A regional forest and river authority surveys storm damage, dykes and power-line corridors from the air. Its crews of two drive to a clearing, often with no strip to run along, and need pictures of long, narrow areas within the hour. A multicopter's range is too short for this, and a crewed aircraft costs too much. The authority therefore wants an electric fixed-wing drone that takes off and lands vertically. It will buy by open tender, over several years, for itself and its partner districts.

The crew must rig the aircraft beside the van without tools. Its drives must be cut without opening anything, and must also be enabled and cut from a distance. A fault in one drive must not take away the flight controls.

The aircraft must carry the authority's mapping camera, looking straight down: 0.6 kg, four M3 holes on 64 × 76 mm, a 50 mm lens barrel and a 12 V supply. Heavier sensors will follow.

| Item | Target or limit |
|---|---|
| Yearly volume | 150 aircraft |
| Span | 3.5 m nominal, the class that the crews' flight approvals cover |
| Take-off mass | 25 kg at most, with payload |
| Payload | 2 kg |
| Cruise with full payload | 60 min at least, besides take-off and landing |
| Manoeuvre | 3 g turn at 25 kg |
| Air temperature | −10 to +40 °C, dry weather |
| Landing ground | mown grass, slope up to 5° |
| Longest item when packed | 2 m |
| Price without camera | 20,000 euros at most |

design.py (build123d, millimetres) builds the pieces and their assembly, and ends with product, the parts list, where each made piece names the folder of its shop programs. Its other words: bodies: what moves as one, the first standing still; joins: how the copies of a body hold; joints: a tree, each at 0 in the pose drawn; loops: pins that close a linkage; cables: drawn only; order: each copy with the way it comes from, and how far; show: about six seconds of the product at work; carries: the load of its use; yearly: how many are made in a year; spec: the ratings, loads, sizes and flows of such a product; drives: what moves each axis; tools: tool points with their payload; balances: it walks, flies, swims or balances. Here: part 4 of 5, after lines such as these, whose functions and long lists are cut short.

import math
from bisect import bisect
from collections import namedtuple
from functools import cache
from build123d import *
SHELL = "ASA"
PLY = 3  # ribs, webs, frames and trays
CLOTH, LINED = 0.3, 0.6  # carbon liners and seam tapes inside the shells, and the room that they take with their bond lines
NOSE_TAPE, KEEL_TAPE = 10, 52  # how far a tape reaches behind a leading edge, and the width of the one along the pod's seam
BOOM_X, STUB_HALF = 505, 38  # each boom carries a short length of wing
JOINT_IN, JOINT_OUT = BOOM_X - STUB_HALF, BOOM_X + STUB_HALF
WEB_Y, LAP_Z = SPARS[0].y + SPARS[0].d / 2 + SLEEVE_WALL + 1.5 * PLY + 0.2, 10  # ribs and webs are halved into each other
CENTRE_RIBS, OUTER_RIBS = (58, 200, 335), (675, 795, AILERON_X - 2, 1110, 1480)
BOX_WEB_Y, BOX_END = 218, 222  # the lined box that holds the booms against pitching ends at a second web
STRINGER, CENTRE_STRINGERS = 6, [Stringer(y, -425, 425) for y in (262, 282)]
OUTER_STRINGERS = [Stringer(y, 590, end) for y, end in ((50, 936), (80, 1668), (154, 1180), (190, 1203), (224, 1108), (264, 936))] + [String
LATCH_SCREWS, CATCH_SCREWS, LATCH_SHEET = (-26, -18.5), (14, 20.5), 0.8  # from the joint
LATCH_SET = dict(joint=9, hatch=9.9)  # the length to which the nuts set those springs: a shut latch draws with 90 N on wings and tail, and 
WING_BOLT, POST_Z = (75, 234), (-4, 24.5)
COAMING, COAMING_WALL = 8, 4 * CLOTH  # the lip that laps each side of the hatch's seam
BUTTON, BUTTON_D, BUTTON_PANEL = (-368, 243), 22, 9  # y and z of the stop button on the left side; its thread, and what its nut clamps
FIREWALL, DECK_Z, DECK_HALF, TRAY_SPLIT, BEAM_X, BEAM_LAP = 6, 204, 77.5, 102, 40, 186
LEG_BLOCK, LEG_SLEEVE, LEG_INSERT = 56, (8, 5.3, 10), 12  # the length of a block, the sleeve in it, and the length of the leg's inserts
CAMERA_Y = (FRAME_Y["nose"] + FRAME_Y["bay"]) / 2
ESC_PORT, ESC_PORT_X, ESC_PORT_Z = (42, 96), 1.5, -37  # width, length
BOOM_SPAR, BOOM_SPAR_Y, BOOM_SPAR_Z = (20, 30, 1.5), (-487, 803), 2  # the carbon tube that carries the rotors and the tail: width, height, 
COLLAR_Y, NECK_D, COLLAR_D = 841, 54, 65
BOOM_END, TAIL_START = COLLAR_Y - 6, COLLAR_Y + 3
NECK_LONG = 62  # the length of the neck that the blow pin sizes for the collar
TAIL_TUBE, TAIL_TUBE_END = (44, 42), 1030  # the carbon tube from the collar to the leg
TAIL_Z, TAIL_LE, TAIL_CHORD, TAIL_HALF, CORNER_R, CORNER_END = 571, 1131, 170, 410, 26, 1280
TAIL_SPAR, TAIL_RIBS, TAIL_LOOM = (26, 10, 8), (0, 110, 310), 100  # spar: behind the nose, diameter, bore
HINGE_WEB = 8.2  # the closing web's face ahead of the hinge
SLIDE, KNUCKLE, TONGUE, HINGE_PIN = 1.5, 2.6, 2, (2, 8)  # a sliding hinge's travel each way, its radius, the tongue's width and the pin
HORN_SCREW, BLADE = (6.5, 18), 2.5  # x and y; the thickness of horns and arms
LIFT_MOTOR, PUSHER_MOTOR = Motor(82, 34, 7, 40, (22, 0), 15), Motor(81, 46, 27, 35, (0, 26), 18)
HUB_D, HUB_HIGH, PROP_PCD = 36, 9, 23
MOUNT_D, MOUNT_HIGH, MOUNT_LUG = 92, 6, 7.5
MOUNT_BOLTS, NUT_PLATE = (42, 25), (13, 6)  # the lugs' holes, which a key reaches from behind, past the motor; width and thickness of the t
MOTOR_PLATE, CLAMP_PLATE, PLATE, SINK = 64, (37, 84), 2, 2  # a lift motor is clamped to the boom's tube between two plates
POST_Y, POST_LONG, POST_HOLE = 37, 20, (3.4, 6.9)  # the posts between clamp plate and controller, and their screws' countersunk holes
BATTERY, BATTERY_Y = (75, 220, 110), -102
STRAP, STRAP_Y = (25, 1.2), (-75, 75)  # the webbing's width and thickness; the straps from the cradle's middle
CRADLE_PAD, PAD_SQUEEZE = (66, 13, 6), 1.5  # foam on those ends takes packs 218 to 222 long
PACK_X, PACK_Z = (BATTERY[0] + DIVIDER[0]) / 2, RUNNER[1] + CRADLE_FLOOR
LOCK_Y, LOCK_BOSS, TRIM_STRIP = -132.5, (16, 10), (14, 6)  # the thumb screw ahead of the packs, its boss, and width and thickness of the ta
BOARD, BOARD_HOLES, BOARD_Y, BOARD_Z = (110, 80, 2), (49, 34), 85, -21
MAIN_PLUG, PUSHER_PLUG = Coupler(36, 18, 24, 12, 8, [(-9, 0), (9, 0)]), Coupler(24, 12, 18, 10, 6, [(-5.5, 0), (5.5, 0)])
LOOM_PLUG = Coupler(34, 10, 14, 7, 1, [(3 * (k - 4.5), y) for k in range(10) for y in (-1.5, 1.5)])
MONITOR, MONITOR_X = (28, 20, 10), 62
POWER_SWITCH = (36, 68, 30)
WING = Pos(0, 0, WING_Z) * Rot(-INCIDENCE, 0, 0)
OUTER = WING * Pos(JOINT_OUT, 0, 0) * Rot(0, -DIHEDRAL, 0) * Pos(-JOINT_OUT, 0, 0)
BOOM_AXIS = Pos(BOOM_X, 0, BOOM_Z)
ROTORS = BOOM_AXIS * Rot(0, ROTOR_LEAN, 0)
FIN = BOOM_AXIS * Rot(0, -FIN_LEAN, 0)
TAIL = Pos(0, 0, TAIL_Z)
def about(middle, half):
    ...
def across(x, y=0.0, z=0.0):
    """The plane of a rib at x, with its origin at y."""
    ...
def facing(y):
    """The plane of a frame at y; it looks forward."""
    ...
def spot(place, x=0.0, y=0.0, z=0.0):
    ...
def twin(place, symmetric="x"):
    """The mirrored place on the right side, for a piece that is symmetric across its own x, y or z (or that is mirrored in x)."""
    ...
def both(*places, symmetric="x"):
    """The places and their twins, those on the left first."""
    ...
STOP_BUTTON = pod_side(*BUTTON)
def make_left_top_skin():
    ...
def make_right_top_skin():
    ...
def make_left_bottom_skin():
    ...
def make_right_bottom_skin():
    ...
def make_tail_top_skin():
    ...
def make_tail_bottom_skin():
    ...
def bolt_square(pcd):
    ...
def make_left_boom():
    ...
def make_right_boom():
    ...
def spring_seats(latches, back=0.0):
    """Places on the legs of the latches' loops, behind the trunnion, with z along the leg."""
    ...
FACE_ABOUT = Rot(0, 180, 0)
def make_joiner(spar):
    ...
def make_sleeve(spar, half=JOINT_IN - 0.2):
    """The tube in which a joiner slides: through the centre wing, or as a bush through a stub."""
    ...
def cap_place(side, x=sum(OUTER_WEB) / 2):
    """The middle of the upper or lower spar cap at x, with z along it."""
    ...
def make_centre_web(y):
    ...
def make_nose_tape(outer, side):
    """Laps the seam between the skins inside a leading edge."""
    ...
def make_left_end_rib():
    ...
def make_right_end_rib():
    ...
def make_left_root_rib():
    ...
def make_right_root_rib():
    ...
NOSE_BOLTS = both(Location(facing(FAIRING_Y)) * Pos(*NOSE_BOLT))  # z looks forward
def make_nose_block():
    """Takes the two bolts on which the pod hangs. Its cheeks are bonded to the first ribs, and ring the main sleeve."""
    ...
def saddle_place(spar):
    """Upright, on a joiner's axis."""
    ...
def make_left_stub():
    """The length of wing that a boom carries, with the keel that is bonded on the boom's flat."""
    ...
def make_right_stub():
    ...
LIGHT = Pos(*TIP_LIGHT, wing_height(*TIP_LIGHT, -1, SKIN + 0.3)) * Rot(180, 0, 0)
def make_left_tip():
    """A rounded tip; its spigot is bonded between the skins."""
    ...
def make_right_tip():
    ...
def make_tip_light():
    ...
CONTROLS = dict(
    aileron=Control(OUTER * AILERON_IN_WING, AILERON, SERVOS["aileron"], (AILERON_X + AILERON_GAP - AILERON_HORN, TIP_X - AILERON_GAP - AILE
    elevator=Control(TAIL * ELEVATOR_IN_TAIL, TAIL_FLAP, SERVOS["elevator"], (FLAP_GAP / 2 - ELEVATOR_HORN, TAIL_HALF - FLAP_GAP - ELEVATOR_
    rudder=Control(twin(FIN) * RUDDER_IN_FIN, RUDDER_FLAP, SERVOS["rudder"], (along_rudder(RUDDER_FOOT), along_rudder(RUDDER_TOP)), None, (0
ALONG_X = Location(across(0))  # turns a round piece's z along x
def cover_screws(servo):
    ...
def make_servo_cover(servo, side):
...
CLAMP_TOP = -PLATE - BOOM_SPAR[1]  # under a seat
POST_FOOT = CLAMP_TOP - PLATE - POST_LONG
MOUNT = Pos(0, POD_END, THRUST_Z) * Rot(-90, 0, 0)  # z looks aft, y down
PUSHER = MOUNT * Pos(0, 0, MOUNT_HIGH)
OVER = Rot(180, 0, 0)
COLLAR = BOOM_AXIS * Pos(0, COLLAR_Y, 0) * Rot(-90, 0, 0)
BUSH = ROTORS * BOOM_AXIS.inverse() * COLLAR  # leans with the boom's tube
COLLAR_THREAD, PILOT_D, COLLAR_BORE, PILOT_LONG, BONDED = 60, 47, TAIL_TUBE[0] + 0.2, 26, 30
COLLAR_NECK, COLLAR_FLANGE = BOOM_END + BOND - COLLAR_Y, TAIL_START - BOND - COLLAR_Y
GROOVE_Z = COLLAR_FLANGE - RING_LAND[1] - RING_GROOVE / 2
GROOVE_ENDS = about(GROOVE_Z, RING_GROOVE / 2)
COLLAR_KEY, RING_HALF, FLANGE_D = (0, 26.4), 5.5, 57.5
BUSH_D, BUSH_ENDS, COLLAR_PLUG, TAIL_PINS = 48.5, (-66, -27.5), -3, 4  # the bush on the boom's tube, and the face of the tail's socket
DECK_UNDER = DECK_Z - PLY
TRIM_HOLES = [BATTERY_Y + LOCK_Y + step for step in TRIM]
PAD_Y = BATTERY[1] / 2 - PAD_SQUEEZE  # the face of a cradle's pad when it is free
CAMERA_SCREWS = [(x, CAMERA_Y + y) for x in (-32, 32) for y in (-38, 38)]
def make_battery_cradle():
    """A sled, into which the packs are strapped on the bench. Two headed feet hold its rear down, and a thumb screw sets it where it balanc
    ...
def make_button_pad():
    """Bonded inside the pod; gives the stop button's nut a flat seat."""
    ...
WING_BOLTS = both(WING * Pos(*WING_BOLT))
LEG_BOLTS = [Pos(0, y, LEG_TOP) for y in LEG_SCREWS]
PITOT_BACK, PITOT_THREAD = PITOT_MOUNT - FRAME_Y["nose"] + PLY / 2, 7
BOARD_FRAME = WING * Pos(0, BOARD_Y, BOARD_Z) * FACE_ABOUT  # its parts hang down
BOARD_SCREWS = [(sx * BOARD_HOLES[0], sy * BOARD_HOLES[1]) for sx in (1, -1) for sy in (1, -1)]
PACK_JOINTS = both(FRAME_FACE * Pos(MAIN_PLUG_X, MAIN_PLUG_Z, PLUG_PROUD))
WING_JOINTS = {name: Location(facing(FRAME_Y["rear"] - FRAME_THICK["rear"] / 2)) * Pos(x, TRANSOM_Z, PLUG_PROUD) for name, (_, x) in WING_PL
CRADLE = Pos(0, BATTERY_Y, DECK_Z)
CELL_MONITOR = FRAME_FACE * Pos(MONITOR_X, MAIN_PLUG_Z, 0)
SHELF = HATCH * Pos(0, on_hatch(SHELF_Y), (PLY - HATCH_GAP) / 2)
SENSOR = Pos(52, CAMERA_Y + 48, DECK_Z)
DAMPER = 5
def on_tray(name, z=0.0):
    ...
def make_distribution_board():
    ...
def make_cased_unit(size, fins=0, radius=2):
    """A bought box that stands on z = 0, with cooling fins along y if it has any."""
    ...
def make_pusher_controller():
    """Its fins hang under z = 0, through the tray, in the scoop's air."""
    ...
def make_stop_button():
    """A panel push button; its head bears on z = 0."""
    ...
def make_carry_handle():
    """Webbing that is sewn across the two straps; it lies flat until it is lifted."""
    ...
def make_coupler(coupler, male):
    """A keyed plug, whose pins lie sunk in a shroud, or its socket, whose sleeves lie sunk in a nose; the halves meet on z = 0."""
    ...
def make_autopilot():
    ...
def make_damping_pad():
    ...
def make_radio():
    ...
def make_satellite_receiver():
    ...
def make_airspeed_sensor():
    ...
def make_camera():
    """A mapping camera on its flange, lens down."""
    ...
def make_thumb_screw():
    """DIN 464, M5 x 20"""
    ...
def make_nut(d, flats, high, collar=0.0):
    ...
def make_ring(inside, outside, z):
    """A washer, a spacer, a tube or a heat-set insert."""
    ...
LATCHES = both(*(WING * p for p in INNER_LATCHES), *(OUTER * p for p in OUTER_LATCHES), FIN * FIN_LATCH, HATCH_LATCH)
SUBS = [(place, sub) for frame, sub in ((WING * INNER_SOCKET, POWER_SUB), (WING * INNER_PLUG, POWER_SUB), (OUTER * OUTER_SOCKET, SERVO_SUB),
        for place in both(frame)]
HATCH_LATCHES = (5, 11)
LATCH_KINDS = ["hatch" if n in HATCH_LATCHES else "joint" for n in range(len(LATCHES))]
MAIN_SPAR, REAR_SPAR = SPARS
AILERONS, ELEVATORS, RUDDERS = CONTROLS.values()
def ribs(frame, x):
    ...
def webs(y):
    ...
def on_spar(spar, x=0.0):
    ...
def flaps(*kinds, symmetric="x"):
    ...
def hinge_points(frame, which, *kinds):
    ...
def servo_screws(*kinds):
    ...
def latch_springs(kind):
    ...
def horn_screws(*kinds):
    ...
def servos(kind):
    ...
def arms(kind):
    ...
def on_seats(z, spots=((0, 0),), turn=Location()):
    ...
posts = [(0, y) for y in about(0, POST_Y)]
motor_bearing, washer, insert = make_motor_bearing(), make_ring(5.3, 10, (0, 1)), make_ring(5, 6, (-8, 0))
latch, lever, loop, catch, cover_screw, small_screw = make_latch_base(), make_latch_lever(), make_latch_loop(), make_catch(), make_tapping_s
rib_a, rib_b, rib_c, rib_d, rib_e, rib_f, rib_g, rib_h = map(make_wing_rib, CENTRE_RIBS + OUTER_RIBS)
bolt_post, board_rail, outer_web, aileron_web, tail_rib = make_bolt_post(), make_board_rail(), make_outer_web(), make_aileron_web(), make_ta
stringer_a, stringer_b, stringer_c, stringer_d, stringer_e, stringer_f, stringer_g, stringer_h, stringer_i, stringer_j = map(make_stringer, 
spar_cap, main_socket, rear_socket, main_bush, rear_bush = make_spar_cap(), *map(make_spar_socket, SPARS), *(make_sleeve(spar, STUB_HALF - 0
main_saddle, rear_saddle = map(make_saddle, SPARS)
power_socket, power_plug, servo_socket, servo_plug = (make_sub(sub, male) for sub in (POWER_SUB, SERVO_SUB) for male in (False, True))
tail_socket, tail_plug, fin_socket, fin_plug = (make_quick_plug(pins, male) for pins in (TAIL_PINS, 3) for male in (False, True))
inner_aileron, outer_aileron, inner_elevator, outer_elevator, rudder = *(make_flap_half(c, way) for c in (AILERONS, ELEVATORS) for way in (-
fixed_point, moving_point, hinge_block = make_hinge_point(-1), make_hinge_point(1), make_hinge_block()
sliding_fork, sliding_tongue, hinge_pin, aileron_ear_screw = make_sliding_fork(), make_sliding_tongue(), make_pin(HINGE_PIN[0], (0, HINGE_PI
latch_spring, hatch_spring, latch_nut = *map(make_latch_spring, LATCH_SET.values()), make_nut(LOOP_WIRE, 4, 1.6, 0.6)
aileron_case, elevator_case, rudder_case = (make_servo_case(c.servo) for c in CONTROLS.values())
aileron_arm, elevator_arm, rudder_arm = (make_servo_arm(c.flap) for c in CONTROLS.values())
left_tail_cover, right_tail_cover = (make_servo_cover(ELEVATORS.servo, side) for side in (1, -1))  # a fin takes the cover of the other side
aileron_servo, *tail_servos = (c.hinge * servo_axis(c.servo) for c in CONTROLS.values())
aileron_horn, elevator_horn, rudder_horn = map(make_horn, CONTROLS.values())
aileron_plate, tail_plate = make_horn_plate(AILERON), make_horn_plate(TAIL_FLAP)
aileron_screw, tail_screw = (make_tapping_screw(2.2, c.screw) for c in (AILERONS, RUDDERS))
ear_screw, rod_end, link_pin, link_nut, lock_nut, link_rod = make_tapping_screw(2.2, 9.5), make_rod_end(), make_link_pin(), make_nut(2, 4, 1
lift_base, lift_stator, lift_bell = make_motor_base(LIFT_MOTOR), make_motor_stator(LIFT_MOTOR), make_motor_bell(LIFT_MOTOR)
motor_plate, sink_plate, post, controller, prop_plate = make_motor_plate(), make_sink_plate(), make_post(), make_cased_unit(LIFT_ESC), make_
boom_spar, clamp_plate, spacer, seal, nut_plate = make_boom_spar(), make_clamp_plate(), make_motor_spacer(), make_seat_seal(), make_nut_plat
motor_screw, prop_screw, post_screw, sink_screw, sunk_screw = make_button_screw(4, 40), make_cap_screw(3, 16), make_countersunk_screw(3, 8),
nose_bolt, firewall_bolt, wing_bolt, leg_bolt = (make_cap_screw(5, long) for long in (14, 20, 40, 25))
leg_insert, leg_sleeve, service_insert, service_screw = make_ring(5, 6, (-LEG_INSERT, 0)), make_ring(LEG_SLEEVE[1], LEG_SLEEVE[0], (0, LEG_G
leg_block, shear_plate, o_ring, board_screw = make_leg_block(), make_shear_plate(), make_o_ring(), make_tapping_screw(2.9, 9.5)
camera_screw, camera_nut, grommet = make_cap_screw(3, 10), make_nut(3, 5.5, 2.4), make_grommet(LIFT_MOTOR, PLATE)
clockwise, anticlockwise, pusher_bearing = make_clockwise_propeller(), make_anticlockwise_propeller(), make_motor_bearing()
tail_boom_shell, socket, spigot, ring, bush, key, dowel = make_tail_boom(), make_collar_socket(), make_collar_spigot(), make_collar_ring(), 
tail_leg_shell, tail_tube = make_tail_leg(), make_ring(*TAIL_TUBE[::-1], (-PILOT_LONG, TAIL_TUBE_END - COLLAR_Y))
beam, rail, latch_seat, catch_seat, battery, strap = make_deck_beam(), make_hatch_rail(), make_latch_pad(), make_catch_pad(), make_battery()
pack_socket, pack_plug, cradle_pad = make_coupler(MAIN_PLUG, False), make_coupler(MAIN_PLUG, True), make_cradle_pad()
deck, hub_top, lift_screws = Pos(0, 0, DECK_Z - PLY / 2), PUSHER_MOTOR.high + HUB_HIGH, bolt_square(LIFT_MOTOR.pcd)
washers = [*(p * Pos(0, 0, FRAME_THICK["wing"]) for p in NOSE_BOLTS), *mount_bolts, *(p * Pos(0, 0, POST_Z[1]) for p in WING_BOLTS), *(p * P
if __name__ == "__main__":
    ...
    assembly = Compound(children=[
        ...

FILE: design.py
        WING * make_nose_tape(False, 1),  # Left centre tape-1
        WING * make_nose_tape(False, -1),  # Right centre tape-1
        WING * Location(facing(WEB_Y)) * make_centre_web(WEB_Y),  # Centre web-1
        WING * Location(facing(BOX_WEB_Y)) * make_centre_web(BOX_WEB_Y),  # Box web-1
        WING * Location(facing(CENTRE_STRINGERS[0].y)) * stringer_i,  # Stringer I-1
        WING * Location(facing(CENTRE_STRINGERS[1].y)) * stringer_j,  # Stringer J-1
        *[place * rib_a for place in ribs(WING, CENTRE_RIBS[0])],  # Rib A
        *[place * rib_b for place in ribs(WING, CENTRE_RIBS[1])],  # Rib B
        *[place * rib_c for place in ribs(WING, CENTRE_RIBS[2])],  # Rib C
        WING * make_left_end_rib(),  # Left end rib-1
        WING * make_right_end_rib(),  # Right end rib-1
        Location() * make_nose_block(),  # Nose block-1
        *[place * bolt_post for place in WING_BOLTS],  # Bolt post
        *[place * board_rail for place in both(WING * Pos(BOARD_HOLES[0], 0, 0))],  # Board rail
        on_spar(MAIN_SPAR) * make_sleeve(MAIN_SPAR),  # Main sleeve-1
        on_spar(REAR_SPAR) * make_sleeve(REAR_SPAR),  # Rear sleeve-1
        on_spar(MAIN_SPAR) * make_joiner(MAIN_SPAR),  # Main joiner-1
        on_spar(REAR_SPAR) * make_joiner(REAR_SPAR),  # Rear joiner-1
        WING * make_left_stub(),  # Left stub-1
        WING * make_right_stub(),  # Right stub-1
        *[place * main_bush for place in both(on_spar(MAIN_SPAR, BOOM_X - 0.2))],  # Main bush
        *[place * rear_bush for place in both(on_spar(REAR_SPAR, BOOM_X - 0.2))],  # Rear bush
        *[place * main_saddle for place in both(saddle_place(MAIN_SPAR), symmetric="y")],  # Main saddle
        *[place * rear_saddle for place in both(saddle_place(REAR_SPAR), symmetric="y")],  # Rear saddle

        OUTER * make_left_top_skin(),  # Left top skin-1
        twin(OUTER) * make_right_top_skin(),  # Right top skin-1
        OUTER * make_left_bottom_skin(),  # Left bottom skin-1
        twin(OUTER) * make_right_bottom_skin(),  # Right bottom skin-1
        OUTER * make_nose_tape(True, 1),  # Left outer tape-1
        twin(OUTER) * make_nose_tape(True, -1),  # Right outer tape-1
        OUTER * make_left_root_rib(),  # Left root rib-1
        twin(OUTER) * make_right_root_rib(),  # Right root rib-1
        *[place * rib_d for place in ribs(OUTER, OUTER_RIBS[0])],  # Rib D
        *[place * rib_e for place in ribs(OUTER, OUTER_RIBS[1])],  # Rib E
        *[place * rib_f for place in ribs(OUTER, OUTER_RIBS[2])],  # Rib F
        *[place * rib_g for place in ribs(OUTER, OUTER_RIBS[3])],  # Rib G
        *[place * rib_h for place in ribs(OUTER, OUTER_RIBS[4])],  # Rib H
        *[place * outer_web for place in webs(WEB_Y)],  # Outer web
        *[place * stringer_a for place in webs(OUTER_STRINGERS[0].y)],  # Stringer A
        *[place * stringer_b for place in webs(OUTER_STRINGERS[1].y)],  # Stringer B
        *[place * stringer_c for place in webs(OUTER_STRINGERS[2].y)],  # Stringer C
        *[place * stringer_d for place in webs(OUTER_STRINGERS[3].y)],  # Stringer D
        *[place * stringer_e for place in webs(OUTER_STRINGERS[4].y)],  # Stringer E
        *[place * stringer_f for place in webs(OUTER_STRINGERS[5].y)],  # Stringer F
        *[place * stringer_g for place in webs(OUTER_STRINGERS[6].y)],  # Stringer G
        *[place * stringer_h for place in webs(OUTER_STRINGERS[7].y)],  # Stringer H
        *[place * shear_plate for place in both(*(OUTER * Location(facing(WEB_Y - PLY - 0.1)) * Pos((a + b) / 2, LAP_Z, 0) for a, b in zip((JOINT_OUT, OUTER_RIBS[0]), OUTER_RIBS)))],  # Shear plate
        *[place * spar_cap for place in both(*(OUTER * cap_place(side) for side in (-1, 1)))],  # Spar cap
        *[place * aileron_web for place in both(AILERONS.hinge * Location(facing(-HINGE_WEB - PLY / 2)), symmetric="z")],  # Aileron web
        *[place * main_socket for place in both(on_spar(MAIN_SPAR, JOINT_OUT))],  # Main spar socket
        *[place * rear_socket for place in both(on_spar(REAR_SPAR, JOINT_OUT))],  # Rear spar socket
        OUTER * make_left_aileron_bay(),  # Left aileron bay-1
        twin(OUTER) * make_right_aileron_bay(),  # Right aileron bay-1
        OUTER * make_left_tip(),  # Left tip-1
        twin(OUTER) * make_right_tip(),  # Right tip-1
        OUTER * LIGHT * make_tip_light(),  # Left light-1
        twin(OUTER * LIGHT) * make_tip_light(),  # Right light-1

        ROTORS * make_left_boom(),  # Left boom-1
        twin(ROTORS) * make_right_boom(),  # Right boom-1
        *[place * boom_spar for place in both(ROTORS)],  # Boom spar
        *[place * motor_plate for place in on_seats(-PLATE / 2)],  # Motor plate
        *[place * clamp_plate for place in on_seats(CLAMP_TOP - PLATE / 2)],  # Clamp plate
        *[place * spacer for place in on_seats(CLAMP_TOP, lift_screws)],  # Motor spacer
        *[place * seal for place in SEATS],  # Seat seal
        *[place * grommet for place in on_seats(-PLATE, [LIFT_MOTOR.leads])],  # Seat grommet
        *[place * post for place in on_seats(POST_FOOT, posts)],  # Post
        *[place * post_screw for place in on_seats(CLAMP_TOP - 0.09, posts)],  # Post screw
        *[place * sink_plate for place in on_seats(POST_FOOT - SINK / 2, [(ESC_PORT_X, 0)])],  # Sink plate
        *[place * sink_screw for place in on_seats(POST_FOOT - SINK, posts, OVER)],  # Sink screw
        *[place * controller for place in on_seats(POST_FOOT)],  # Lift controller
        *[place * lift_base for place in SEATS],  # Lift motor base
        *[place * lift_stator for place in SEATS],  # Lift motor stator
        *[seat * Pos(0, 0, z) * motor_bearing for seat in SEATS for z in bearing_seats(LIFT_MOTOR)],  # Lift motor bearing
        *[place * lift_bell for place in SEATS],  # Lift motor bell
        *[place * motor_screw for place in on_seats(CLAMP_TOP - PLATE, lift_screws, OVER)],  # Motor screw
        *[place * clockwise for place in on_seats(LIFT_MOTOR.high)[::3]],  # Clockwise propeller
        *[place * anticlockwise for place in on_seats(LIFT_MOTOR.high)[1:3]],  # Anticlockwise propeller
        *[place * prop_plate for place in on_seats(LIFT_MOTOR.high + HUB_HIGH + 1)],  # Propeller plate
        *[place * prop_screw for place in on_seats(LIFT_MOTOR.high + HUB_HIGH + 2, [(x, 0) for x in about(0, PROP_PCD / 2)])],  # Propeller screw

        MOUNT * make_pusher_mount(),  # Pusher mount-1
        *[MOUNT * Pos(x, 0, -FIREWALL - NUT_PLATE[1] / 2) * nut_plate for x in about(0, MOUNT_BOLTS[0])],  # Nut plate
        MOUNT * Pos(*PUSHER_MOTOR.leads, -FIREWALL) * make_grommet(PUSHER_MOTOR, FIREWALL + MOUNT_HIGH),  # Firewall grommet-1
        PUSHER * make_motor_base(PUSHER_MOTOR),  # Pusher motor base-1
        PUSHER * make_motor_stator(PUSHER_MOTOR),  # Pusher motor stator-1
        *[PUSHER * Pos(0, 0, z) * pusher_bearing for z in bearing_seats(PUSHER_MOTOR)],  # Pusher motor bearing
        PUSHER * make_motor_bell(PUSHER_MOTOR),  # Pusher motor bell-1
        *[MOUNT * Pos(x, y, 0.22) * OVER * sunk_screw for x, y in bolt_square(PUSHER_MOTOR.pcd)],  # Pusher screw
        PUSHER * Pos(0, 0, hub_top) * OVER * Rot(0, 0, 90) * make_pusher_propeller(),  # Pusher propeller-1
        PUSHER * Pos(0, 0, hub_top) * make_ring(10.5, 20, (0, 2)),  # Propeller washer-1
        PUSHER * Pos(0, 0, hub_top + 2) * make_nut(10, 16, 8.4, 3),  # Propeller nut-1

        *[place * socket for place in both(COLLAR)],  # Collar socket
        *[place * spigot for place in both(COLLAR)],  # Collar spigot
        *[place * ring for place in both(COLLAR)],  # Collar ring
        *[place * o_ring for place in both(COLLAR * Pos(0, 0, GROOVE_Z))],  # Collar O-ring
        *[place * key for place in both(COLLAR * Pos(*COLLAR_KEY, -4))],  # Collar key
        *[place * bush for place in both(BUSH)],  # Collar bush
        *[place * tail_socket for place in both(BUSH * Pos(0, 0, COLLAR_PLUG))],  # Tail socket
        *[place * tail_plug for place in both(BUSH * Pos(0, 0, COLLAR_PLUG) * FACE_ABOUT)],  # Tail plug
        *[place * tail_tube for place in both(COLLAR)],  # Tail tube
        *[place * tail_boom_shell for place in both(BOOM_AXIS)],  # Tail boom
        *[place * tail_leg_shell for place in both(BOOM_AXIS)],  # Tail leg
        FIN * make_left_fin(),  # Left fin-1
        twin(FIN) * make_right_fin(),  # Right fin-1
        *[place * dowel for place in both(*(FIN * p for p in FIN_DOWELS))],  # Fin dowel
        *[place * fin_socket for place in both(FIN * FIN_SOCKET)],  # Fin socket
        *[place * fin_plug for place in both(FIN * FIN_SOCKET * FACE_ABOUT)],  # Fin plug
        FIN * make_left_corner(),  # Left corner-1
        twin(FIN) * make_right_corner(),  # Right corner-1
        TAIL * make_tail_top_skin(),  # Tail top skin-1
        TAIL * make_tail_bottom_skin(),  # Tail bottom skin-1
        TAIL * make_tail_tape(),  # Tail tape-1
        *[TAIL * Location(across(x, TAIL_LE)) * tail_rib for x in sorted({s * x for x in TAIL_RIBS for s in (1, -1)})],  # Tail rib
        TAIL * Location(facing(TAIL_WEB_FRONT + 0.1 + PLY / 2)) * make_tail_web(),  # Tail web-1
        TAIL * Location(across(0, TAIL_LE + TAIL_SPAR[0])) * make_tail_spar(),  # Tail spar-1
        TAIL * make_left_elevator_bay(),  # Left elevator bay-1
        TAIL * make_right_elevator_bay(),  # Right elevator bay-1

        *[place * inner_aileron for place in flaps("aileron", symmetric="z")],  # Inner aileron
        *[place * outer_aileron for place in flaps("aileron", symmetric="z")],  # Outer aileron
        *[place * inner_elevator for place in flaps("elevator", symmetric="z")],  # Inner elevator
        *[place * outer_elevator for place in flaps("elevator", symmetric="z")],  # Outer elevator
        *[place * rudder for place in flaps("rudder", symmetric="z")],  # Rudder
        *[place * fixed_point for place in hinge_points(lambda c: c.hinge, "fixed")],  # Hinge fork
        *[place * moving_point for place in hinge_points(flap_frame, "fixed")],  # Hinge tongue
        *[place * sliding_fork for place in hinge_points(lambda c: c.hinge, "sliding")],  # Sliding fork
        *[place * sliding_tongue for place in hinge_points(flap_frame, "sliding")],  # Sliding tongue
        *[place * Pos(-HINGE_PIN[1] / 2, 0, 0) * ALONG_X * hinge_pin for place in hinge_points(lambda c: c.hinge, "sliding")],  # Hinge pin
        *[place * hinge_block for place in hinge_points(lambda c: c.hinge, "points", "aileron", "elevator")],  # Hinge block
        *[place * aileron_horn for place in flaps("aileron")],  # Aileron horn
        *[place * elevator_horn for place in flaps("elevator")],  # Elevator horn
        *[place * rudder_horn for place in flaps("rudder")],  # Rudder horn
        *[place * aileron_plate for place in flaps("aileron")],  # Aileron horn plate
        *[place * tail_plate for place in flaps("elevator", "rudder")],  # Tail horn plate
        *[place * aileron_screw for place in horn_screws("aileron")],  # Aileron horn screw
        *[place * tail_screw for place in horn_screws("elevator", "rudder")],  # Tail horn screw
        *[place * aileron_case for place in servos("aileron")],  # Aileron servo
        *[place * elevator_case for place in servos("elevator")],  # Elevator servo
        *[place * rudder_case for place in servos("rudder")],  # Rudder servo
        *[place * aileron_arm for place in arms("aileron")],  # Aileron servo arm
        *[place * elevator_arm for place in arms("elevator")],  # Elevator servo arm
        *[place * rudder_arm for place in arms("rudder")],  # Rudder servo arm
        aileron_servo * make_servo_cover(AILERONS.servo, 1),  # Left aileron servo cover-1
        twin(aileron_servo) * make_servo_cover(AILERONS.servo, -1),  # Right aileron servo cover-1
        *[place * left_tail_cover for place in tail_servos],  # Left tail servo cover
        *[twin(place) * right_tail_cover for place in tail_servos],  # Right tail servo cover
        *[place * aileron_ear_screw for place in servo_screws("aileron")],  # Aileron servo screw
        *[place * ear_screw for place in servo_screws("elevator", "rudder")],  # Servo screw
        *[place * cover_screw for place in controls(lambda c: [c.hinge * p for p in cover_screws(c.servo)])],  # Cover screw
        *[place * link_rod for place in controls(lambda c: [pushrod(c)])],  # Pushrod
        *[place * rod_end for place in controls(rod_ends, symmetric="z")],  # Rod end
        *[place * Pos(ROD_END, 0, 0) * ALONG_X * lock_nut for place in controls(rod_ends, symmetric="z")],  # Lock nut
        *[place * link_pin for place in controls(lambda c: link_eyes(c, BLADE / 2))],  # Link pin
        *[place * link_nut for place in controls(lambda c: [eye * OVER for eye in link_eyes(c, -BLADE / 2)])],  # Link nut

        *[place * latch for place in LATCHES],  # Latch
        *[place * lever for place in LATCHES],  # Latch lever
        *[place * loop for place in LATCHES],  # Latch loop
        *[place * latch_spring for place in latch_springs("joint")],  # Latch spring
        *[place * hatch_spring for place in latch_springs("hatch")],  # Hatch latch spring
        *[seat * latch_nut for place, kind in zip(LATCHES, LATCH_KINDS) for seat in spring_seats([place], LATCH_SET[kind])],  # Latch nut
        *[place * catch for place in LATCHES],  # Catch
        *[place * Pos(0, y, LATCH_SHEET) * cover_screw for place in LATCHES for y in LATCH_SCREWS],  # Latch screw
        *[place * Pos(0, y, LATCH_SHEET) * cover_screw for place in LATCHES for y in CATCH_SCREWS],  # Catch screw
        *[place * insert for place in (*NOSE_BOLTS, *(p * Pos(0, 0, POST_Z[0]) for p in WING_BOLTS))],  # Insert
        *[place * leg_insert for place in LEG_BOLTS],  # Leg insert
        *[place * washer for place in washers],  # Washer
        *[place * Pos(0, 0, 1) * nose_bolt for place in washers[:2]],  # Nose bolt
        *[place * Pos(0, 0, 1) * firewall_bolt for place in washers[2:6]],  # Firewall bolt
        *[place * Pos(0, 0, 1) * wing_bolt for place in washers[6:8]],  # Wing bolt
        *[place * Pos(0, 0, 1) * leg_bolt for place in washers[8:]],  # Leg bolt

        *[place * power_socket for place, _ in SUBS[0:2]],  # Power socket
        *[place * power_plug for place, _ in SUBS[2:4]],  # Power plug
        *[place * servo_socket for place, _ in SUBS[4:6]],  # Servo socket
        *[place * servo_plug for place, _ in SUBS[6:8]],  # Servo plug
        *[place * servo_socket for place, _ in SUBS[8:10]],  # Signal socket
        *[place * servo_plug for place, _ in SUBS[10:12]],  # Signal plug
        *[place * Pos(x, 0, 0.8) * small_screw for place, sub in SUBS for x in about(0, sub.holes / 2)],  # Connector screw
        BOARD_FRAME * make_distribution_board(),  # Distribution board-1
        *[BOARD_FRAME * Pos(x, y, BOARD[2]) * board_screw for x, y in BOARD_SCREWS],  # Board screw
        CRADLE * make_battery_cradle(),  # Battery cradle-1
        *[CRADLE * Location(facing(y)) * Pos(x, PACK_Z + CRADLE_PAD[1] / 2, 0) * cradle_pad for y in about(0, PAD_Y + CRADLE_PAD[2] / 2) for x in about(0, PACK_X)],  # Cradle pad
        CRADLE * Pos(0, LOCK_Y, LOCK_BOSS[1]) * make_thumb_screw(),  # Thumb screw-1
        *[place * battery for place in both(CRADLE * Pos(PACK_X, 0, PACK_Z))],  # Battery
        *[CRADLE * Location(facing(y)) * strap for y in STRAP_Y],  # Battery strap

        CRADLE * Pos(0, 0, PACK_Z + BATTERY[2] + 1.5 * STRAP[1]) * make_carry_handle(),  # Carry handle-1
        *[place * pack_plug for place in PACK_JOINTS],  # Battery plug
        *[place * FACE_ABOUT * pack_socket for place in PACK_JOINTS],  # Battery socket
        WING_JOINTS["Main"] * pack_socket,  # Main socket-1
        WING_JOINTS["Main"] * FACE_ABOUT * pack_plug,  # Main plug-1
        WING_JOINTS["Pusher"] * make_coupler(PUSHER_PLUG, True),  # Pusher plug-1
        WING_JOINTS["Pusher"] * FACE_ABOUT * make_coupler(PUSHER_PLUG, False),  # Pusher socket-1
        WING_JOINTS["Loom"] * make_coupler(LOOM_PLUG, False),  # Loom socket-1
        WING_JOINTS["Loom"] * FACE_ABOUT * make_coupler(LOOM_PLUG, True),  # Loom plug-1
        CELL_MONITOR * make_cased_unit(MONITOR),  # Cell monitor-1
        on_tray("switch") * make_cased_unit(POWER_SWITCH, 6),  # Power switch-1
        on_tray("fuse") * make_cased_unit((12, 30, 14)),  # Avionics fuse-1
        STOP_BUTTON * make_button_pad(),  # Button pad-1
        STOP_BUTTON * make_stop_button(),  # Stop button-1
        STOP_BUTTON * Pos(0, 0, -BUTTON_PANEL) * OVER * make_nut(BUTTON_D, BUTTON_D + 3, 3),  # Button nut-1
        on_tray("autopilot", DAMPER / 2) * make_damping_pad(),  # Damping pad-1
        on_tray("autopilot", DAMPER) * make_autopilot(),  # Autopilot-1
        on_tray("radio") * make_radio(),  # Telemetry radio-1
        on_tray("receiver") * make_cased_unit((26, 46, 14)),  # Control receiver-1
        on_tray("regulator") * make_cased_unit((25, 44, 14), 4),  # Servo regulator-1
        on_tray("meter") * make_cased_unit((30, 46, 14)),  # Power module-1
        on_tray("controller") * make_pusher_controller(),  # Pusher controller-1
        SHELF * Pos(0, 0, PLY / 2) * make_satellite_receiver(),  # Satellite receiver-1
        SENSOR * make_airspeed_sensor(),  # Airspeed sensor-1
        Pos(0, CAMERA_Y, DECK_Z) * make_camera(),  # Camera-1
        *[Pos(x, y, DECK_Z + 2.5) * camera_screw for x, y in CAMERA_SCREWS],  # Camera screw
        *[Pos(x, y, DECK_UNDER) * OVER * camera_nut for x, y in CAMERA_SCREWS],  # Camera nut
    ])


# ---------------------------------------------------------------- the product

GREY = "#c5ccd6 paint"
SIDES = {"Left": 1, "Right": -1}
RIBS = ["Rib " + letter for letter in "ABCDEFGH"]
STRINGERS = ["Stringer " + letter for letter in "ABCDEFGHIJ"]
RATINGS = dict(aileron=(20, 2, 400), elevator=(25, 0.6, 600), rudder=(25, 0.6, 600))  # throw, stall torque, speed
ROTOR_NAMES = [f"{side} {end} rotor" for side in ("left", "right") for end in ("front", "rear")]


def handed(*names):
    return [f"{side} {name}" for name in names for side in SIDES]


def made(material, finish, *names, **more):
    return {name: {"folder": name.lower().replace(" ", "_"), "material": material, "finish": finish, **more} for name in names}


def bought(sold_as, material, finish, grams, **more):
    return {"bought": sold_as, "material": material, "finish": finish, "grams": grams, **more}


def thread(male, d, pitch, start, end):
    return {"male": male, "d": d, "pitch": pitch, "from": list(start), "to": list(end)}


def motor_pieces(name, sold_as, motor, grams, rotor_threads):
    tapped = [thread(False, 4, 0.7, (x, y, 0), (x, y, 7)) for x, y in bolt_square(motor.pcd)]
    return {f"{name} motor base": bought(sold_as, "aluminium", "black anodised", grams[0], threads=tapped), f"{name} motor stator": bought(sold_as, "copper", "copper", grams[1]),
            f"{name} motor bearing": bought(sold_as, "steel", "steel", 10), f"{name} motor bell": bought(sold_as, "aluminium", "black anodised", grams[2], threads=rotor_threads)}


def servo_pieces(kind, grams):
    sold_as = f"digital metal-geared servo 6 V, {RATINGS[kind][1]} N m, with arm"
    return {f"{kind.title()} servo": bought(sold_as, "plastic", "black plastic", grams), f"{kind.title()} servo arm": bought(sold_as, "aluminium", "black anodised", 3)}


def carbon(sold_as, grams):
    return bought(sold_as, "carbon fibre", "#26282b plastic", grams)


def tape(wide, long):
    return bought(f"glass seam tape {wide} x {long}, laid in epoxy", "glass fibre", "#d9dccb plastic", round(wide * long * CLOTH * 1.6e-3))


def electronics(sold_as, grams, finish="black plastic"):
    return bought(sold_as, "plastic", finish, grams)


PIECES = {
    **made(SHELL, GREY, *handed("pod half", "top skin", "bottom skin", "boom"), "Hatch", "Scoop", "Centre top skin", "Centre bottom skin", "Tail top skin", "Tail bottom skin"),
    **made("PA12", "black plastic", *handed("aileron servo cover", "tail servo cover")),
    **made("PA12", GREY, *handed("stub", "tip", "fin", "corner"), "Tail boom", "Tail leg", "Inner aileron", "Outer aileron", "Inner elevator", "Outer elevator", "Rudder", "Belly leg", "Latch pad", "Catch pad", "Bolt post", "Service cover"),
    **made("PA12", "grey plastic", *handed("end rib", "root rib", "aileron bay", "elevator bay"), "Nose block", "Board rail", "Wing beam", "Leg block", "Main saddle", "Rear saddle", "Button pad", "Battery cradle", "Collar bush", "Hinge block",
           "Sliding fork", "Sliding tongue", "Service frame", "Port ring"),
    **made("PA12", "light grey plastic", "Aileron horn", "Elevator horn", "Rudder horn", "Aileron horn plate", "Tail horn plate"),
    **made("plywood", "birch", "Nose frame", "Bay frame", "Wing frame", "Rear frame", "Firewall", "Deck beam", "Payload tray", "Battery tray", "Avionics tray", "Hatch rail", "Shelf", "Nose arch", "Front arch", "Rear arch",
           "Centre web", "Box web", "Outer web", "Aileron web", "Tail web", "Tail rib", "Shear plate", *RIBS),
    # The collars, and the plates and spacers that lie on the carbon tubes, are anodised clear
    **made("aluminium 6061-T6", "aluminium", "Motor plate", "Clamp plate", "Propeller plate", "Collar spigot", "Motor spacer"),
    **made("aluminium 6061-T6", "black anodised", "Sink plate", "Pusher mount"),
    **made("aluminium 6061-T6", "aluminium", "Nut plate", threads=[thread(False, 5, 0.8, (0, y, -NUT_PLATE[1] / 2), (0, y, NUT_PLATE[1] / 2)) for y in about(0, MOUNT_BOLTS[1])]),
    **made("aluminium 6061-T6", "aluminium", "Trim strip", threads=[thread(False, 5, 0.8, (0, y, -TRIM_STRIP[1] / 2), (0, y, TRIM_STRIP[1] / 2)) for y in TRIM_HOLES]),
    **made("aluminium 6061-T6", "aluminium", "Collar socket", threads=[thread(True, COLLAR_THREAD, 1, (0, 0, 0), (0, 0, COLLAR_NECK))]),
    **made("aluminium 6061-T6", "aluminium", "Collar ring", threads=[thread(False, COLLAR_THREAD, 1, (0, 0, -RING_HALF), (0, 0, GROOVE_ENDS[0]))]),
    **made("aluminium 6061-T6", "aluminium", "Pitot mount", threads=[thread(False, PITOT_THREAD, 1, (0, 0, 0), (0, 0, -12))]),
    **made("foam", "white foam", *STRINGERS),
    **made("foam", "black foam", "Damping pad", "Cradle pad"),
    **made("FR4", "green", "Distribution board"),
    **motor_pieces("Lift", "brushless outrunner motor, 180 rpm/V, 12 cells, 80 A, position locking", LIFT_MOTOR, (65, 240, 130), [thread(False, 3, 0.5, (x, 0, LIFT_MOTOR.high), (x, 0, LIFT_MOTOR.high - 6.5)) for x in about(0, PROP_PCD / 2)]),
    **motor_pieces("Pusher", "brushless outrunner motor, 200 rpm/V, 12 cells, 100 A, long shaft", PUSHER_MOTOR, (70, 300, 160), [thread(True, 10, 1.5, (0, 0, PUSHER_MOTOR.high + HUB_HIGH), (0, 0, PUSHER_MOTOR.high + PUSHER_MOTOR.shaft))]),
    **servo_pieces("aileron", 58), **servo_pieces("elevator", 24), **servo_pieces("rudder", 24),
    "Clockwise propeller": carbon("carbon propeller 24 x 7.2 in, clockwise", 50),
    "Anticlockwise propeller": carbon("carbon propeller 24 x 7.2 in, anticlockwise", 50),
    "Pusher propeller": carbon("carbon pusher propeller 21 x 10 in", 60),
    "Main joiner": carbon("ground carbon tube 25 x 22 x 1600", 275), "Rear joiner": carbon("ground carbon tube 12 x 10 x 1360", 73), "Tail spar": carbon("carbon tube 10 x 8 x 844", 37),
    "Spar cap": carbon("pultruded carbon rod 3 x 3 x 1123", 15),
    "Main sleeve": carbon("carbon sleeve tube 27 x 25 x 934", 110), "Rear sleeve": carbon("carbon sleeve tube 14 x 12 x 934", 55),
    "Main spar socket": carbon("closed carbon sleeve 27 x 25 x 260", 32), "Rear spar socket": carbon("closed carbon sleeve 14 x 12 x 140", 8),
    "Main bush": carbon("carbon sleeve tube 27 x 25 x 75", 9), "Rear bush": carbon("carbon sleeve tube 14 x 12 x 75", 4.5),
    "Boom spar": carbon("rectangular carbon tube 30 x 20 x 1.5 x 1290", 280), "Tail tube": carbon("carbon tube 44 x 42 x 215", 45),
    **{name: carbon("carbon sheet 0.3, fibres at 45 degrees, 410 x 205", 38) for name in handed("top liner", "bottom liner")},
    **{name: bought("biaxial carbon seam tape 30 x 383, laid in epoxy", "carbon fibre", "#26282b plastic", 6) for name in handed("centre tape")},
    **{name: tape(28, 1124) for name in handed("outer tape")}, "Tail tape": tape(24, 795), "Chin tape": tape(KEEL_TAPE, 310), "Keel tape": tape(KEEL_TAPE, 700), "Coaming tape": tape(2 * COAMING, 4 * 1000),
    **{name: bought("miniature over-centre draw latch, 48 long, with adjustable sprung loop and safety catch", "stainless steel", "stainless steel", grams)
       for name, grams in (("Latch", 2.8), ("Latch lever", 6), ("Latch loop", 2), ("Latch spring", 0.5), ("Hatch latch spring", 0.5), ("Latch nut", 0.2))},
    **{name: bought("pinned hinge point 4.5 x 34", "PA6", "white plastic", 0.3) for name in ("Hinge fork", "Hinge tongue")},
    "Catch": bought("catch plate for a miniature draw latch", "stainless steel", "stainless steel", 2),
    "Rod end": bought("pushrod end M2, 3 mm eye", "PA6", "black plastic", 0.5, threads=[thread(False, 2, 0.4, (ROD_END, 0, 0), (ROD_END - 10, 0, 0))]),
    "Link pin": bought("shoulder screw 3 x 4.4, M2", "stainless steel", "stainless steel", 0.6, threads=[thread(True, 2, 0.4, (0, 0, 0), (0, 0, -5.3))]),
    "Post": bought("hexagon standoff M3 x 20, female-female, 5.5 across flats, aluminium", "aluminium", "aluminium", 1.1, threads=[thread(False, 3, 0.5, (0, 0, z), (0, 0, z + deep)) for z, deep in ((0, 8), (POST_LONG, -8))]),
    "Leg sleeve": bought("round spacer 8 x 5.3 x 10, aluminium", "aluminium", "aluminium", 0.8),
    "Seat seal": bought("elastic polyurethane sealant, grey, 50% movement", "rubber", "grey rubber", 2.5),
    "Thumb screw": bought("knurled thumb screw M5 x 20, with collar, head 20 x 11.5", "stainless steel 303", "stainless steel", 16.7, threads=[thread(True, 5, 0.8, (0, 0, 0), (0, 0, -20))]),
    "Seat grommet": bought("rubber grommet for a 15 mm hole, 15 x 13, 2 long", "rubber", "black rubber", 0.3),
    "Firewall grommet": bought("rubber grommet for an 18 mm hole, 18 x 16, 12 long", "rubber", "black rubber", 0.9),
    "Pitot tube": bought("pitot-static probe 7 x 195, M7", "aluminium", "aluminium", 12, threads=[thread(True, PITOT_THREAD, 1, (0, 0, 0), (0, 0, -10))]),
    "Battery": bought("lithium polymer pack, 6 cells, 22.8 V, 28 Ah, 10 C, with balance lead", "plastic", "#27406b plastic", 3060),
    "Battery strap": bought("hook-and-loop battery strap 25 x 600", "fabric", "black fabric", 14), "Carry handle": bought("polyester webbing 25 x 175", "fabric", "black fabric", 4),
    "Lift controller": electronics("brushless motor controller, 12 cells, 80 A, with propeller lock and bullet plugs", 105),
    "Pusher controller": electronics("brushless motor controller, 12 cells, 100 A, with finned sink and bullet plugs", 190, "#a3262a plastic"),
    "Autopilot": electronics("autopilot 5 V, redundant inertial sensors, 14 pulse outputs, 2 CAN ports", 95, "#d9772b plastic"),
    "Telemetry radio": electronics("telemetry radio 5 V 4 W with antenna", 45), "Control receiver": electronics("radio control receiver 5 V", 15),
    "Servo regulator": electronics("switching regulator, 12 cells in, 6 V 10 A and 12 V 2 A out", 45, "#2f5d9e plastic"),
    "Power module": electronics("power module, 60 V 400 A, with 5 V 3 A supply, battery tap and keyed plugs", 70),
    "Satellite receiver": electronics("satellite receiver with compass, 5 V", 50),
    "Airspeed sensor": electronics("differential airspeed sensor 5 V", 8), "Camera": electronics("mapping camera 12 V 8 W with lens", 600),
    "Left light": electronics("LED navigation light 6 V, red", 3, "#c0281e plastic"), "Right light": electronics("LED navigation light 6 V, green", 3, "#1e9c48 plastic"),
    **{name + " socket": electronics("anti-spark battery socket with sunk sleeves, 250 A, 500 A peak", 38, "#d8b520 plastic") for name in ("Battery", "Main")},
    **{name + " plug": electronics("anti-spark battery plug with shrouded pins, 250 A, 500 A peak", 38, "#d8b520 plastic") for name in ("Battery", "Main")},
    "Pusher socket": electronics("two-pole socket with sunk sleeves, 120 A", 12, "#d8b520 plastic"), "Pusher plug": electronics("two-pole plug with shrouded pins, 120 A", 12, "#d8b520 plastic"),
    "Loom socket": electronics("latching socket, 20 pins at 3 mm pitch, 5 A", 5), "Loom plug": electronics("latching plug, 20 pins at 3 mm pitch, 5 A", 5),
    "Power switch": electronics("solid-state battery switch, 60 V 400 A, with precharge, short-circuit trip and remote enable", 160),
    "Stop button": bought("latching panel push button 22 mm, sealed, 60 V 1 A", "stainless steel", "stainless steel", 28, threads=[thread(True, BUTTON_D, 1, (0, 0, 0), (0, 0, -16))]),
    "Button nut": bought("panel nut M22 x 1", "stainless steel", "stainless steel", 4, threads=[thread(False, BUTTON_D, 1, (0, 0, 0), (0, 0, 3))]),
    "Avionics fuse": electronics("blade fuse 3 A 58 V in its holder", 8), "Cell monitor": electronics("cell protection monitor, 12 cells, with two thermistors", 12),
    "Power socket": electronics("D-sub 8W8 socket, 8 x 40 A", 24, "zinc steel"), "Power plug": electronics("D-sub 8W8 plug, 8 x 40 A, float mount", 24, "zinc steel"),
    "Signal socket": electronics("D-sub 9 socket", 6, "zinc steel"), "Signal plug": electronics("D-sub 9 plug, float mount", 6, "zinc steel"),
    "Servo socket": electronics("D-sub 9 socket", 6, "zinc steel"), "Servo plug": electronics("D-sub 9 plug, float mount", 6, "zinc steel"),
    "Tail socket": electronics("quick-release socket, 4 pins, 5 A", 2), "Tail plug": electronics("quick-release plug, 4 pins, 5 A, on a flying lead", 2),
    "Fin socket": electronics("quick-release socket, 3 pins", 1), "Fin plug": electronics("quick-release plug, 3 pins, on a flying lead", 1),
    # Screws that go into metal are set with medium threadlocker
    **{name: {"bought": code} for name, code in {
        "Post screw": "ISO10642 M3x8", "Sink screw": "ISO7380 M3x8", "Motor screw": "ISO7380 M4x40", "Propeller screw": "ISO4762 M3x16", "Pusher screw": "ISO10642 M4x12", "Propeller washer": "ISO7089 M10", "Propeller nut": "ISO7040 M10",
        "Collar key": "ISO2338 2x6", "Fin dowel": "ISO2338 4x20", "Aileron horn screw": "TAPPING 2.2x16", "Tail horn screw": "TAPPING 2.2x13", "Servo screw": "TAPPING 2.2x9.5", "Cover screw": "TAPPING 2.2x6.5", "Latch screw": "TAPPING 2.2x6.5", "Catch screw": "TAPPING 2.2x6.5",
        "Connector screw": "TAPPING 2.9x6.5", "Camera screw": "ISO4762 M3x10", "Camera nut": "ISO4032 M3", "Board screw": "TAPPING 2.9x9.5", "Pushrod": f"ROD M2x{PUSHROD}", "Link nut": "ISO10511 M2", "Lock nut": "ISO4032 M2", "Insert": "INSERT M5x8", "Washer": "ISO7089 M5",
        "Nose bolt": "ISO4762 M5x14", "Firewall bolt": "ISO4762 M5x20", "Leg bolt": "ISO4762 M5x25", "Leg insert": f"INSERT M5x{LEG_INSERT}", "Collar O-ring": "ORING 57x1.8",
        "Aileron servo screw": "TAPPING 3.5x9.5", "Hinge pin": "ISO2338 2x8", "Service insert": "INSERT M3x5", "Service screw": "ISO7380 M3x8"}.items()},
    "Wing bolt": {"bought": "ISO4762 M5x40", "finish": "stainless steel"}}


def nth(name, k=0, each=1):
    """The copies of a piece that belong to the k-th of several like places, which have each of them."""
    return [f"{name}-{k * each + i + 1}" for i in range(each)]


def one(*names, k=0):
    return [f"{name}-{k + 1}" for name in names]


def at(frame, local=(0, 0, 0), s=1):
    """A frame's point on the left (s = 1) or the right (s = -1)."""
    p = spot(frame, *local)
    return [round(v, 4) for v in (p.X * s * (-1 if frame.position.X < -1 else 1), p.Y, p.Z)]


def way(frame, local=(0, 0, 1), s=1):
    return [round((b - a) / 100, 5) for a, b in zip(at(frame, s=s), at(frame, [100 * v for v in local], s))]


def own(frame, local=(0, 0, 1)):
    """A frame's direction on the side where it stands."""
    return way(frame, local, -1 if frame.position.X < -1 else 1)


def put(copies, towards=None, travel=30):
    return {"put": copies, **({"from": list(towards), "travel": travel} if towards else {})}


def route(copies, *moves):
    return {"put": copies, "path": [list(move) for move in moves]}


def join(kind, firsts, *seconds):
    return [[a, b, kind] for a in firsts for b in seconds]


UP, DOWN, AFT, FORWARD, LEFT, RIGHT, WING_UP = (0, 0, 1), (0, 0, -1), (0, 1, 0), (0, -1, 0), (1, 0, 0), (-1, 0, 0), way(WING)
bodies, joints, loops, drives, joins, groups = {"airframe": []}, [], [], [], [], []


def group(name, *steps):
    """Steps that are done aside; returns what to put."""
    groups.append({"group": name, "steps": list(steps)})
    return ["@" + name]


def hinge(name, on, place, axis, **more):
    joints.append({"name": name, "type": "hinge", "on": on, "moves": name, "at": place, "axis": axis, **more})


def at_hinge(name, which, kind, k):
    """The copies of a hinge's piece that belong to one control surface."""
    kinds, count = list(CONTROLS), lambda other: len(getattr(CONTROLS[other], which))
    before = sum(2 * count(other) for other in kinds[:kinds.index(kind)])
    return [f"{name}-{before + k * count(kind) + i + 1}" for i in range(count(kind))]


def hinge_arms(arm, kind, k):
    return at_hinge("Hinge " + arm, "fixed", kind, k) + at_hinge("Sliding " + arm, "sliding", kind, k)


def fit_control(kind, k, closing):
    """Declares one control surface with its servo and linkage, and returns the steps that fit them; closing is the piece that takes its hinge points."""
    control, (throw, torque, speed), s, title = CONTROLS[kind], RATINGS[kind], 1 - 2 * k, kind.title()
    name, n = f"{('left', 'right')[k]} {kind}", 2 * list(CONTROLS).index(kind) + k
    size, m = ("Aileron", k) if kind == "aileron" else ("Tail", n - 2)
    halves, forks, tongues = one(title, k=k) if control.splice is None else one("Inner " + kind, "Outer " + kind, k=k), hinge_arms("fork", kind, k), hinge_arms("tongue", kind, k)
    case, arm, cover = *one(title + " servo", title + " servo arm", k=k), f"{list(SIDES)[1 - k if kind == 'rudder' else k]} {size.lower()} servo cover-{1 + (kind == 'rudder')}"
    horn, plate, screws = *nth(title + " horn", k), *nth(size + " horn plate", m), nth(size + " horn screw", m, 2)
    pins, nuts, ends, locks, link = *(nth(part, n, 2) for part in ("Link pin", "Link nut", "Rod end", "Lock nut")), nth("Pushrod", n)
    out, aft, under, face = way(control.hinge, LEFT, s), way(control.hinge, AFT, s), way(control.hinge, DOWN, s), way(flap_frame(control), UP, s)
    axis, eyes = [v * (1 if kind == "rudder" else s) for v in out], [at(eye, s=s) for eye in rod_ends(control)]
    bodies.update({name: [*halves, *tongues, horn, plate, *screws, pins[1], nuts[1]], name + " arm": [arm, pins[0], nuts[0]], name + " rod": link + ends + locks})
    hinge(name, "airframe", at(control.hinge, s=s), axis, range=[-throw, throw])
    hinge(name + " arm", "airframe", at(arm_frame(control), s=s), axis)
    hinge(name + " rod", name + " arm", eyes[0], axis)
    loops.append({"between": [name + " rod", name], "at": eyes[1], "axis": axis})
    drives.append({"joint": name, "by": [case, arm], "rated": torque / 2, "peak": torque, "speed": speed})
    joins.extend([*join("glue", forks, closing), *join("glue", halves[1:], halves[0]), *([tongue, halves[-1] if x > (control.splice or 0) else halves[0], "glue"] for tongue, x in zip(tongues, control.points))])
    along = [b - a for a, b in zip(*eyes)]
    surface = group(name, put(halves[:1]), put(halves[1:], out)) if halves[1:] else halves
    servo = group(name + " servo", put([cover]), put([case, arm], [-v for v in under], 40), put(nth("Aileron servo screw", k, 4) if kind == "aileron" else nth("Servo screw", m, 2), out))
    hinges = [list(pair) for pair in zip(forks, tongues)]
    for i, pin in enumerate(at_hinge("Hinge pin", "sliding", kind, k), len(control.fixed)):
        joins.append([pin, forks[i], "glue"])
        hinges[i] = group(f"{name} hinge {i + 1}", put([forks[i]]), put([tongues[i]], aft, 12), put([pin], out, 12))
    linkage = group(name + " pushrod", put(link), *(put([part[end]], [v * (2 * end - 1) for v in along], 12) for part in (locks, ends) for end in (0, 1)))
    return [*(put(pair, aft, 20) for pair in hinges), put(surface, way(flap_frame(control), AFT, s), 26), put([horn], [-v for v in face]), put([plate], face), put(screws, face),
            put(servo, under, 40), put(nth("Cover screw", n, 4), under), put(linkage, under), put(pins, out, 12), put(nuts, [-v for v in out], 8)]


def fit_hinge_blocks(kind, k, web):
    blocks = at_hinge("Hinge block", "points", kind, k)
    joins.extend([*join("glue", blocks, web), *([*pair, "glue"] for pair in zip(blocks, hinge_arms("fork", kind, k)))])
    return put(blocks, way(CONTROLS[kind].hinge, FORWARD, 1 - 2 * k))


def fit_catch(n):
    return [put(nth("Catch", n), own(LATCHES[n])), put(nth("Catch screw", n, 2), own(LATCHES[n]))]


def fit_latch(n):
    springs = nth("Hatch latch spring" if n in HATCH_LATCHES else "Latch spring", LATCH_KINDS[:n].count(LATCH_KINDS[n]), 2)
    return [route([*one("Latch", "Latch lever", "Latch loop", k=n), *springs, *nth("Latch nut", n, 2)], own(LATCHES[n], (0, 1.7, 0)), own(LATCHES[n], (0, 0, 30))), put(nth("Latch screw", n, 2), own(LATCHES[n]))]


def fit_sub(name, n):
    return [put(nth(name, n % 2), own(SUBS[n][0])), put(nth("Connector screw", n, 2), own(SUBS[n][0]))]


def fit_lift_drive(n, shell, spar):
    up, down = own(SEATS[n]), own(SEATS[n], DOWN)
    base, stator, bell, plate, clamp, grommet, sink, controller, seal = one("Lift motor base", "Lift motor stator", "Lift motor bell", "Motor plate", "Clamp plate", "Seat grommet", "Sink plate", "Lift controller", "Seat seal", k=n)
    spacers = nth("Motor spacer", n, 4)
    joins.extend([*join("glue", [plate, clamp], spar), *join("glue", spacers, plate), *join("glue", [seal], plate, shell), [controller, sink, "glue"], [grommet, plate, "press"]])
    hinge(ROTOR_NAMES[n], "airframe", at(SEATS[n], s=1 - 2 * (n // 2)), up)
    drives.append({"joint": ROTOR_NAMES[n], "by": [stator, bell], "rated": 2.2, "peak": 4.2, "speed": 8200 * 6})
    under = group(ROTOR_NAMES[n] + " clamp", put([clamp]), put(nth("Post", n, 2), down), put(nth("Post screw", n, 2), up))
    over = group(ROTOR_NAMES[n] + " plate", put([plate]), put([grommet], down), put(spacers, down))
    cooled = group(ROTOR_NAMES[n] + " controller", put([sink]), put([controller], up))
    return [put(over, up, 60), {"put": [seal], "in_place": "poured"}, put([base, stator, *nth("Lift motor bearing", n, 2), bell], up), put(under, down, 50), put(nth("Motor screw", n, 4), down, 70),
            put(cooled, down), put(nth("Sink screw", n, 2), down)]


def fit_lift_propeller(n):
    up, propeller = own(SEATS[n]), nth("Anticlockwise propeller" if n in (1, 2) else "Clockwise propeller", n // 2)
    bodies[ROTOR_NAMES[n]] = [*one("Lift motor bell", "Propeller plate", k=n), *propeller, *nth("Propeller screw", n, 2)]
    return [put(propeller, up), put(nth("Propeller plate", n), up), put(nth("Propeller screw", n, 2), up)]


def build_centre_wing():
    top, bottom, block = one("Centre top skin", "Centre bottom skin", "Nose block")
    plates, ends, tubes = [copy for name in RIBS[:3] for copy in nth(name, 0, 2)], one(*handed("end rib")), one("Main sleeve", "Rear sleeve")
    spars, stringers, tapes, over, under = one("Centre web", "Box web"), one(*STRINGERS[8:]), *(one(*handed(name)) for name in ("centre tape", "top liner", "bottom liner"))
    joins.extend([*join("glue", [*plates, *ends, *stringers, *tapes, *nth("Bolt post", 0, 2)], top, bottom), *join("glue", over, top), *join("glue", under, bottom), *join("glue", [*plates, *ends], *spars, *tubes), *join("glue", plates, *stringers),
                  *(pair for k in (0, 1) for pair in join("glue", [*plates[k::2], ends[k], *spars], over[k], under[k])), [top, bottom, "glue"], *join("glue", [block], top, tubes[0], *plates[:2]),
                  *join("glue", nth("Board rail", 0, 2), bottom), *join("press", nth("Insert", 0, 2), block), *(one("Bolt post", "Rib A", k=k) + ["glue"] for k in (0, 1))])
    nose_piece = group("nose block", put([block]), put(nth("Insert", 0, 2), FORWARD))
    down = [-v for v in WING_UP]
    return group("centre wing", put([bottom]), put(tapes, WING_UP, 50), put(under, WING_UP, 50), put(plates + ends, WING_UP, 50), put(spars + stringers, WING_UP, 50), put(nose_piece, WING_UP, 50), put(tubes, LEFT, 2 * JOINT_IN + 10),
                 put(nth("Bolt post", 0, 2), WING_UP, 50), put(over, WING_UP, 50), put([top], WING_UP, 50), *(step for k in (0, 1) for step in (*fit_sub("Power socket", k), *fit_sub("Signal socket", 8 + k))),
                 put(nth("Board rail", 0, 2), down), put(one("Distribution board"), down), put(nth("Board screw", 0, 4), down))


def build_outer_wing(k, side):
    s, (top, bottom, root, bay, tip, light, seam) = SIDES[side], one(*(f"{side} {name}" for name in ("top skin", "bottom skin", "root rib", "aileron bay", "tip", "light", "outer tape")))
    plates, stringers, (web, rear, main_tube, rear_tube) = one(*RIBS[3:], k=k), one(*STRINGERS[:8], k=k), one("Outer web", "Aileron web", "Main spar socket", "Rear spar socket", k=k)
    low_cap, high_cap = nth("Spar cap", k, 2)
    joins.extend([*join("glue", [*plates, *stringers, root, rear, tip, seam], top, bottom), *join("glue", [*plates, root, low_cap, high_cap], web), *join("glue", nth("Shear plate", k, 2), web, main_tube),
                  [low_cap, bottom, "glue"], [high_cap, top, "glue"], [top, bottom, "glue"], [bay, bottom, "glue"], [light, tip, "glue"], *join("glue", [root, *plates[:2]], main_tube), *join("glue", [root, plates[0]], rear_tube)])
    up = way(OUTER, UP, s)
    closing = group(side.lower() + " aileron web", put([rear]), fit_hinge_blocks("aileron", k, rear))
    lit = group(side.lower() + " tip", put([tip]), put([light], way(OUTER, DOWN, s)))
    return group(side.lower() + " wing", put([bottom]), put([seam, low_cap], up, 50), put([*plates, root, bay], up, 50), put([web, *stringers], up, 50), put([high_cap], up, 50), put(nth("Shear plate", k, 2), up, 50), put(closing, up, 50),
                 put([main_tube, rear_tube], (-s, 0, 0), 280), put([top], up, 50), *fit_sub("Servo plug", 6 + k), *fit_control("aileron", k, rear), put(lit, way(OUTER, LEFT, s)))


def build_boom(k, side):
    s, (shell, stub), (spar, socket, key, bush, plug), bushes = SIDES[side], one(side + " boom", side + " stub"), one("Boom spar", "Collar socket", "Collar key", "Collar bush", "Tail socket", k=k), one("Main bush", "Rear bush", k=k)
    saddles = one("Main saddle", "Rear saddle", k=k)
    joins.extend([*join("glue", [stub, socket], shell), *join("glue", saddles + bushes, stub), *join("glue", saddles, spar), *([*pair, "glue"] for pair in zip(saddles, bushes)), *join("glue", [socket, plug], bush), [key, socket, "glue"]])
    collar = group(side.lower() + " collar socket", put([socket]), put([key], AFT), put([bush], FORWARD, 70), put([plug], AFT))
    # The saddles hang in the open flat, in sight and in reach, while the tube goes in; then their epoxy is injected, and stub and bushes follow while it is wet
    return group(side.lower() + " boom", put([shell]), put(saddles, UP, 90), put([spar], AFT, BOOM_END - BOOM_SPAR_Y[0] + 10), put([stub], UP, 80), put(bushes, (s, 0, 0), 2 * STUB_HALF + 5),
                 put(collar, AFT, NECK_LONG + 10), *fit_lift_drive(2 * k, shell, spar), *fit_lift_drive(2 * k + 1, shell, spar),
                 *fit_sub("Power plug", 2 + k), *fit_sub("Servo socket", 4 + k), *fit_sub("Signal plug", 10 + k), *(step for n in range(4) for step in fit_catch(6 * k + n)))


def build_fin(k, side):
    s, fin_shell = SIDES[side], f"{side} fin-1"
    shell, foot, tube, spigot, ring, socket, plug = one("Tail boom", "Tail leg", "Tail tube", "Collar spigot", "Collar ring", "Fin socket", "Fin plug", k=k)
    joins.extend([*join("glue", [fin_shell, foot, spigot, tube], shell), [tube, spigot, "glue"], *join("glue", [socket, *nth("Fin dowel", k, 2)], fin_shell), [plug, socket, "press"]])
    collar = group(side.lower() + " collar spigot", put([spigot]), put([tube], AFT, 70))
    return group(side.lower() + " fin", put([shell]), put([foot], DOWN), put([ring], FORWARD), put(nth("Collar O-ring", k), FORWARD), put(collar, FORWARD, TAIL_TUBE_END - COLLAR_Y + 10), put([fin_shell], UP),
                 put([socket, *nth("Fin dowel", k, 2)], way(FIN, UP, s)), *fit_control("rudder", k, fin_shell), put([plug], way(FIN, UP, s)))


def build_tail():
    top, bottom, web, spar, seam = one("Tail top skin", "Tail bottom skin", "Tail web", "Tail spar", "Tail tape")
    plates, bays, corners = nth("Tail rib", 0, 5), one(*handed("elevator bay")), one(*handed("corner"))
    joins.extend([*join("glue", [*plates, web, seam, *corners], top, bottom), *join("glue", [*plates, *corners], spar), *join("glue", plates, web), [top, bottom, "glue"], *join("glue", bays, bottom)])
    closing = group("tail web", put([web]), *(fit_hinge_blocks("elevator", k, web) for k in (0, 1)))
    steps = [put([bottom]), put([seam], UP), put(plates + bays, UP), put(closing, UP), put([spar], LEFT, 2 * TAIL_HALF + 30), put([top], UP), *fit_control("elevator", 0, web), *fit_control("elevator", 1, web)]
    for k, (side, s) in enumerate(SIDES.items()):
        steps += [put([corners[k]], (s, 0, 0), 40), *fit_catch(6 * k + 4), put(build_fin(k, side), way(FIN, DOWN, s)), *fit_latch(6 * k + 4)]
    return group("tail", *steps)


def build_pusher():
    """The steps that close the pod with the firewall, and bolt the pusher's motor on from behind."""
    mount, base, stator, bell, wall, grommet = one("Pusher mount", "Pusher motor base", "Pusher motor stator", "Pusher motor bell", "Firewall", "Firewall grommet")
    bodies["pusher"] = [bell, *one("Pusher propeller", "Propeller washer", "Propeller nut")]
    joins.extend([[grommet, wall, "press"], *join("glue", nth("Nut plate", 0, 2), wall)])
    hinge("pusher", "airframe", at(PUSHER), list(AFT))
    drives.append({"joint": "pusher", "by": [stator, bell], "rated": 2.4, "peak": 4.7, "speed": 9100 * 6})
    closing = group("firewall", put([wall]), put([grommet, *nth("Nut plate", 0, 2)], FORWARD))
    motor = group("pusher", put([mount]), put([base, stator, *nth("Pusher motor bearing", 0, 2), bell], AFT), put(nth("Pusher screw", 0, 4), FORWARD))
    return [put(closing, AFT), put(motor, AFT), put(nth("Washer", 0, 6)[2:], AFT, 80), put(nth("Firewall bolt", 0, 4), AFT, 100)]
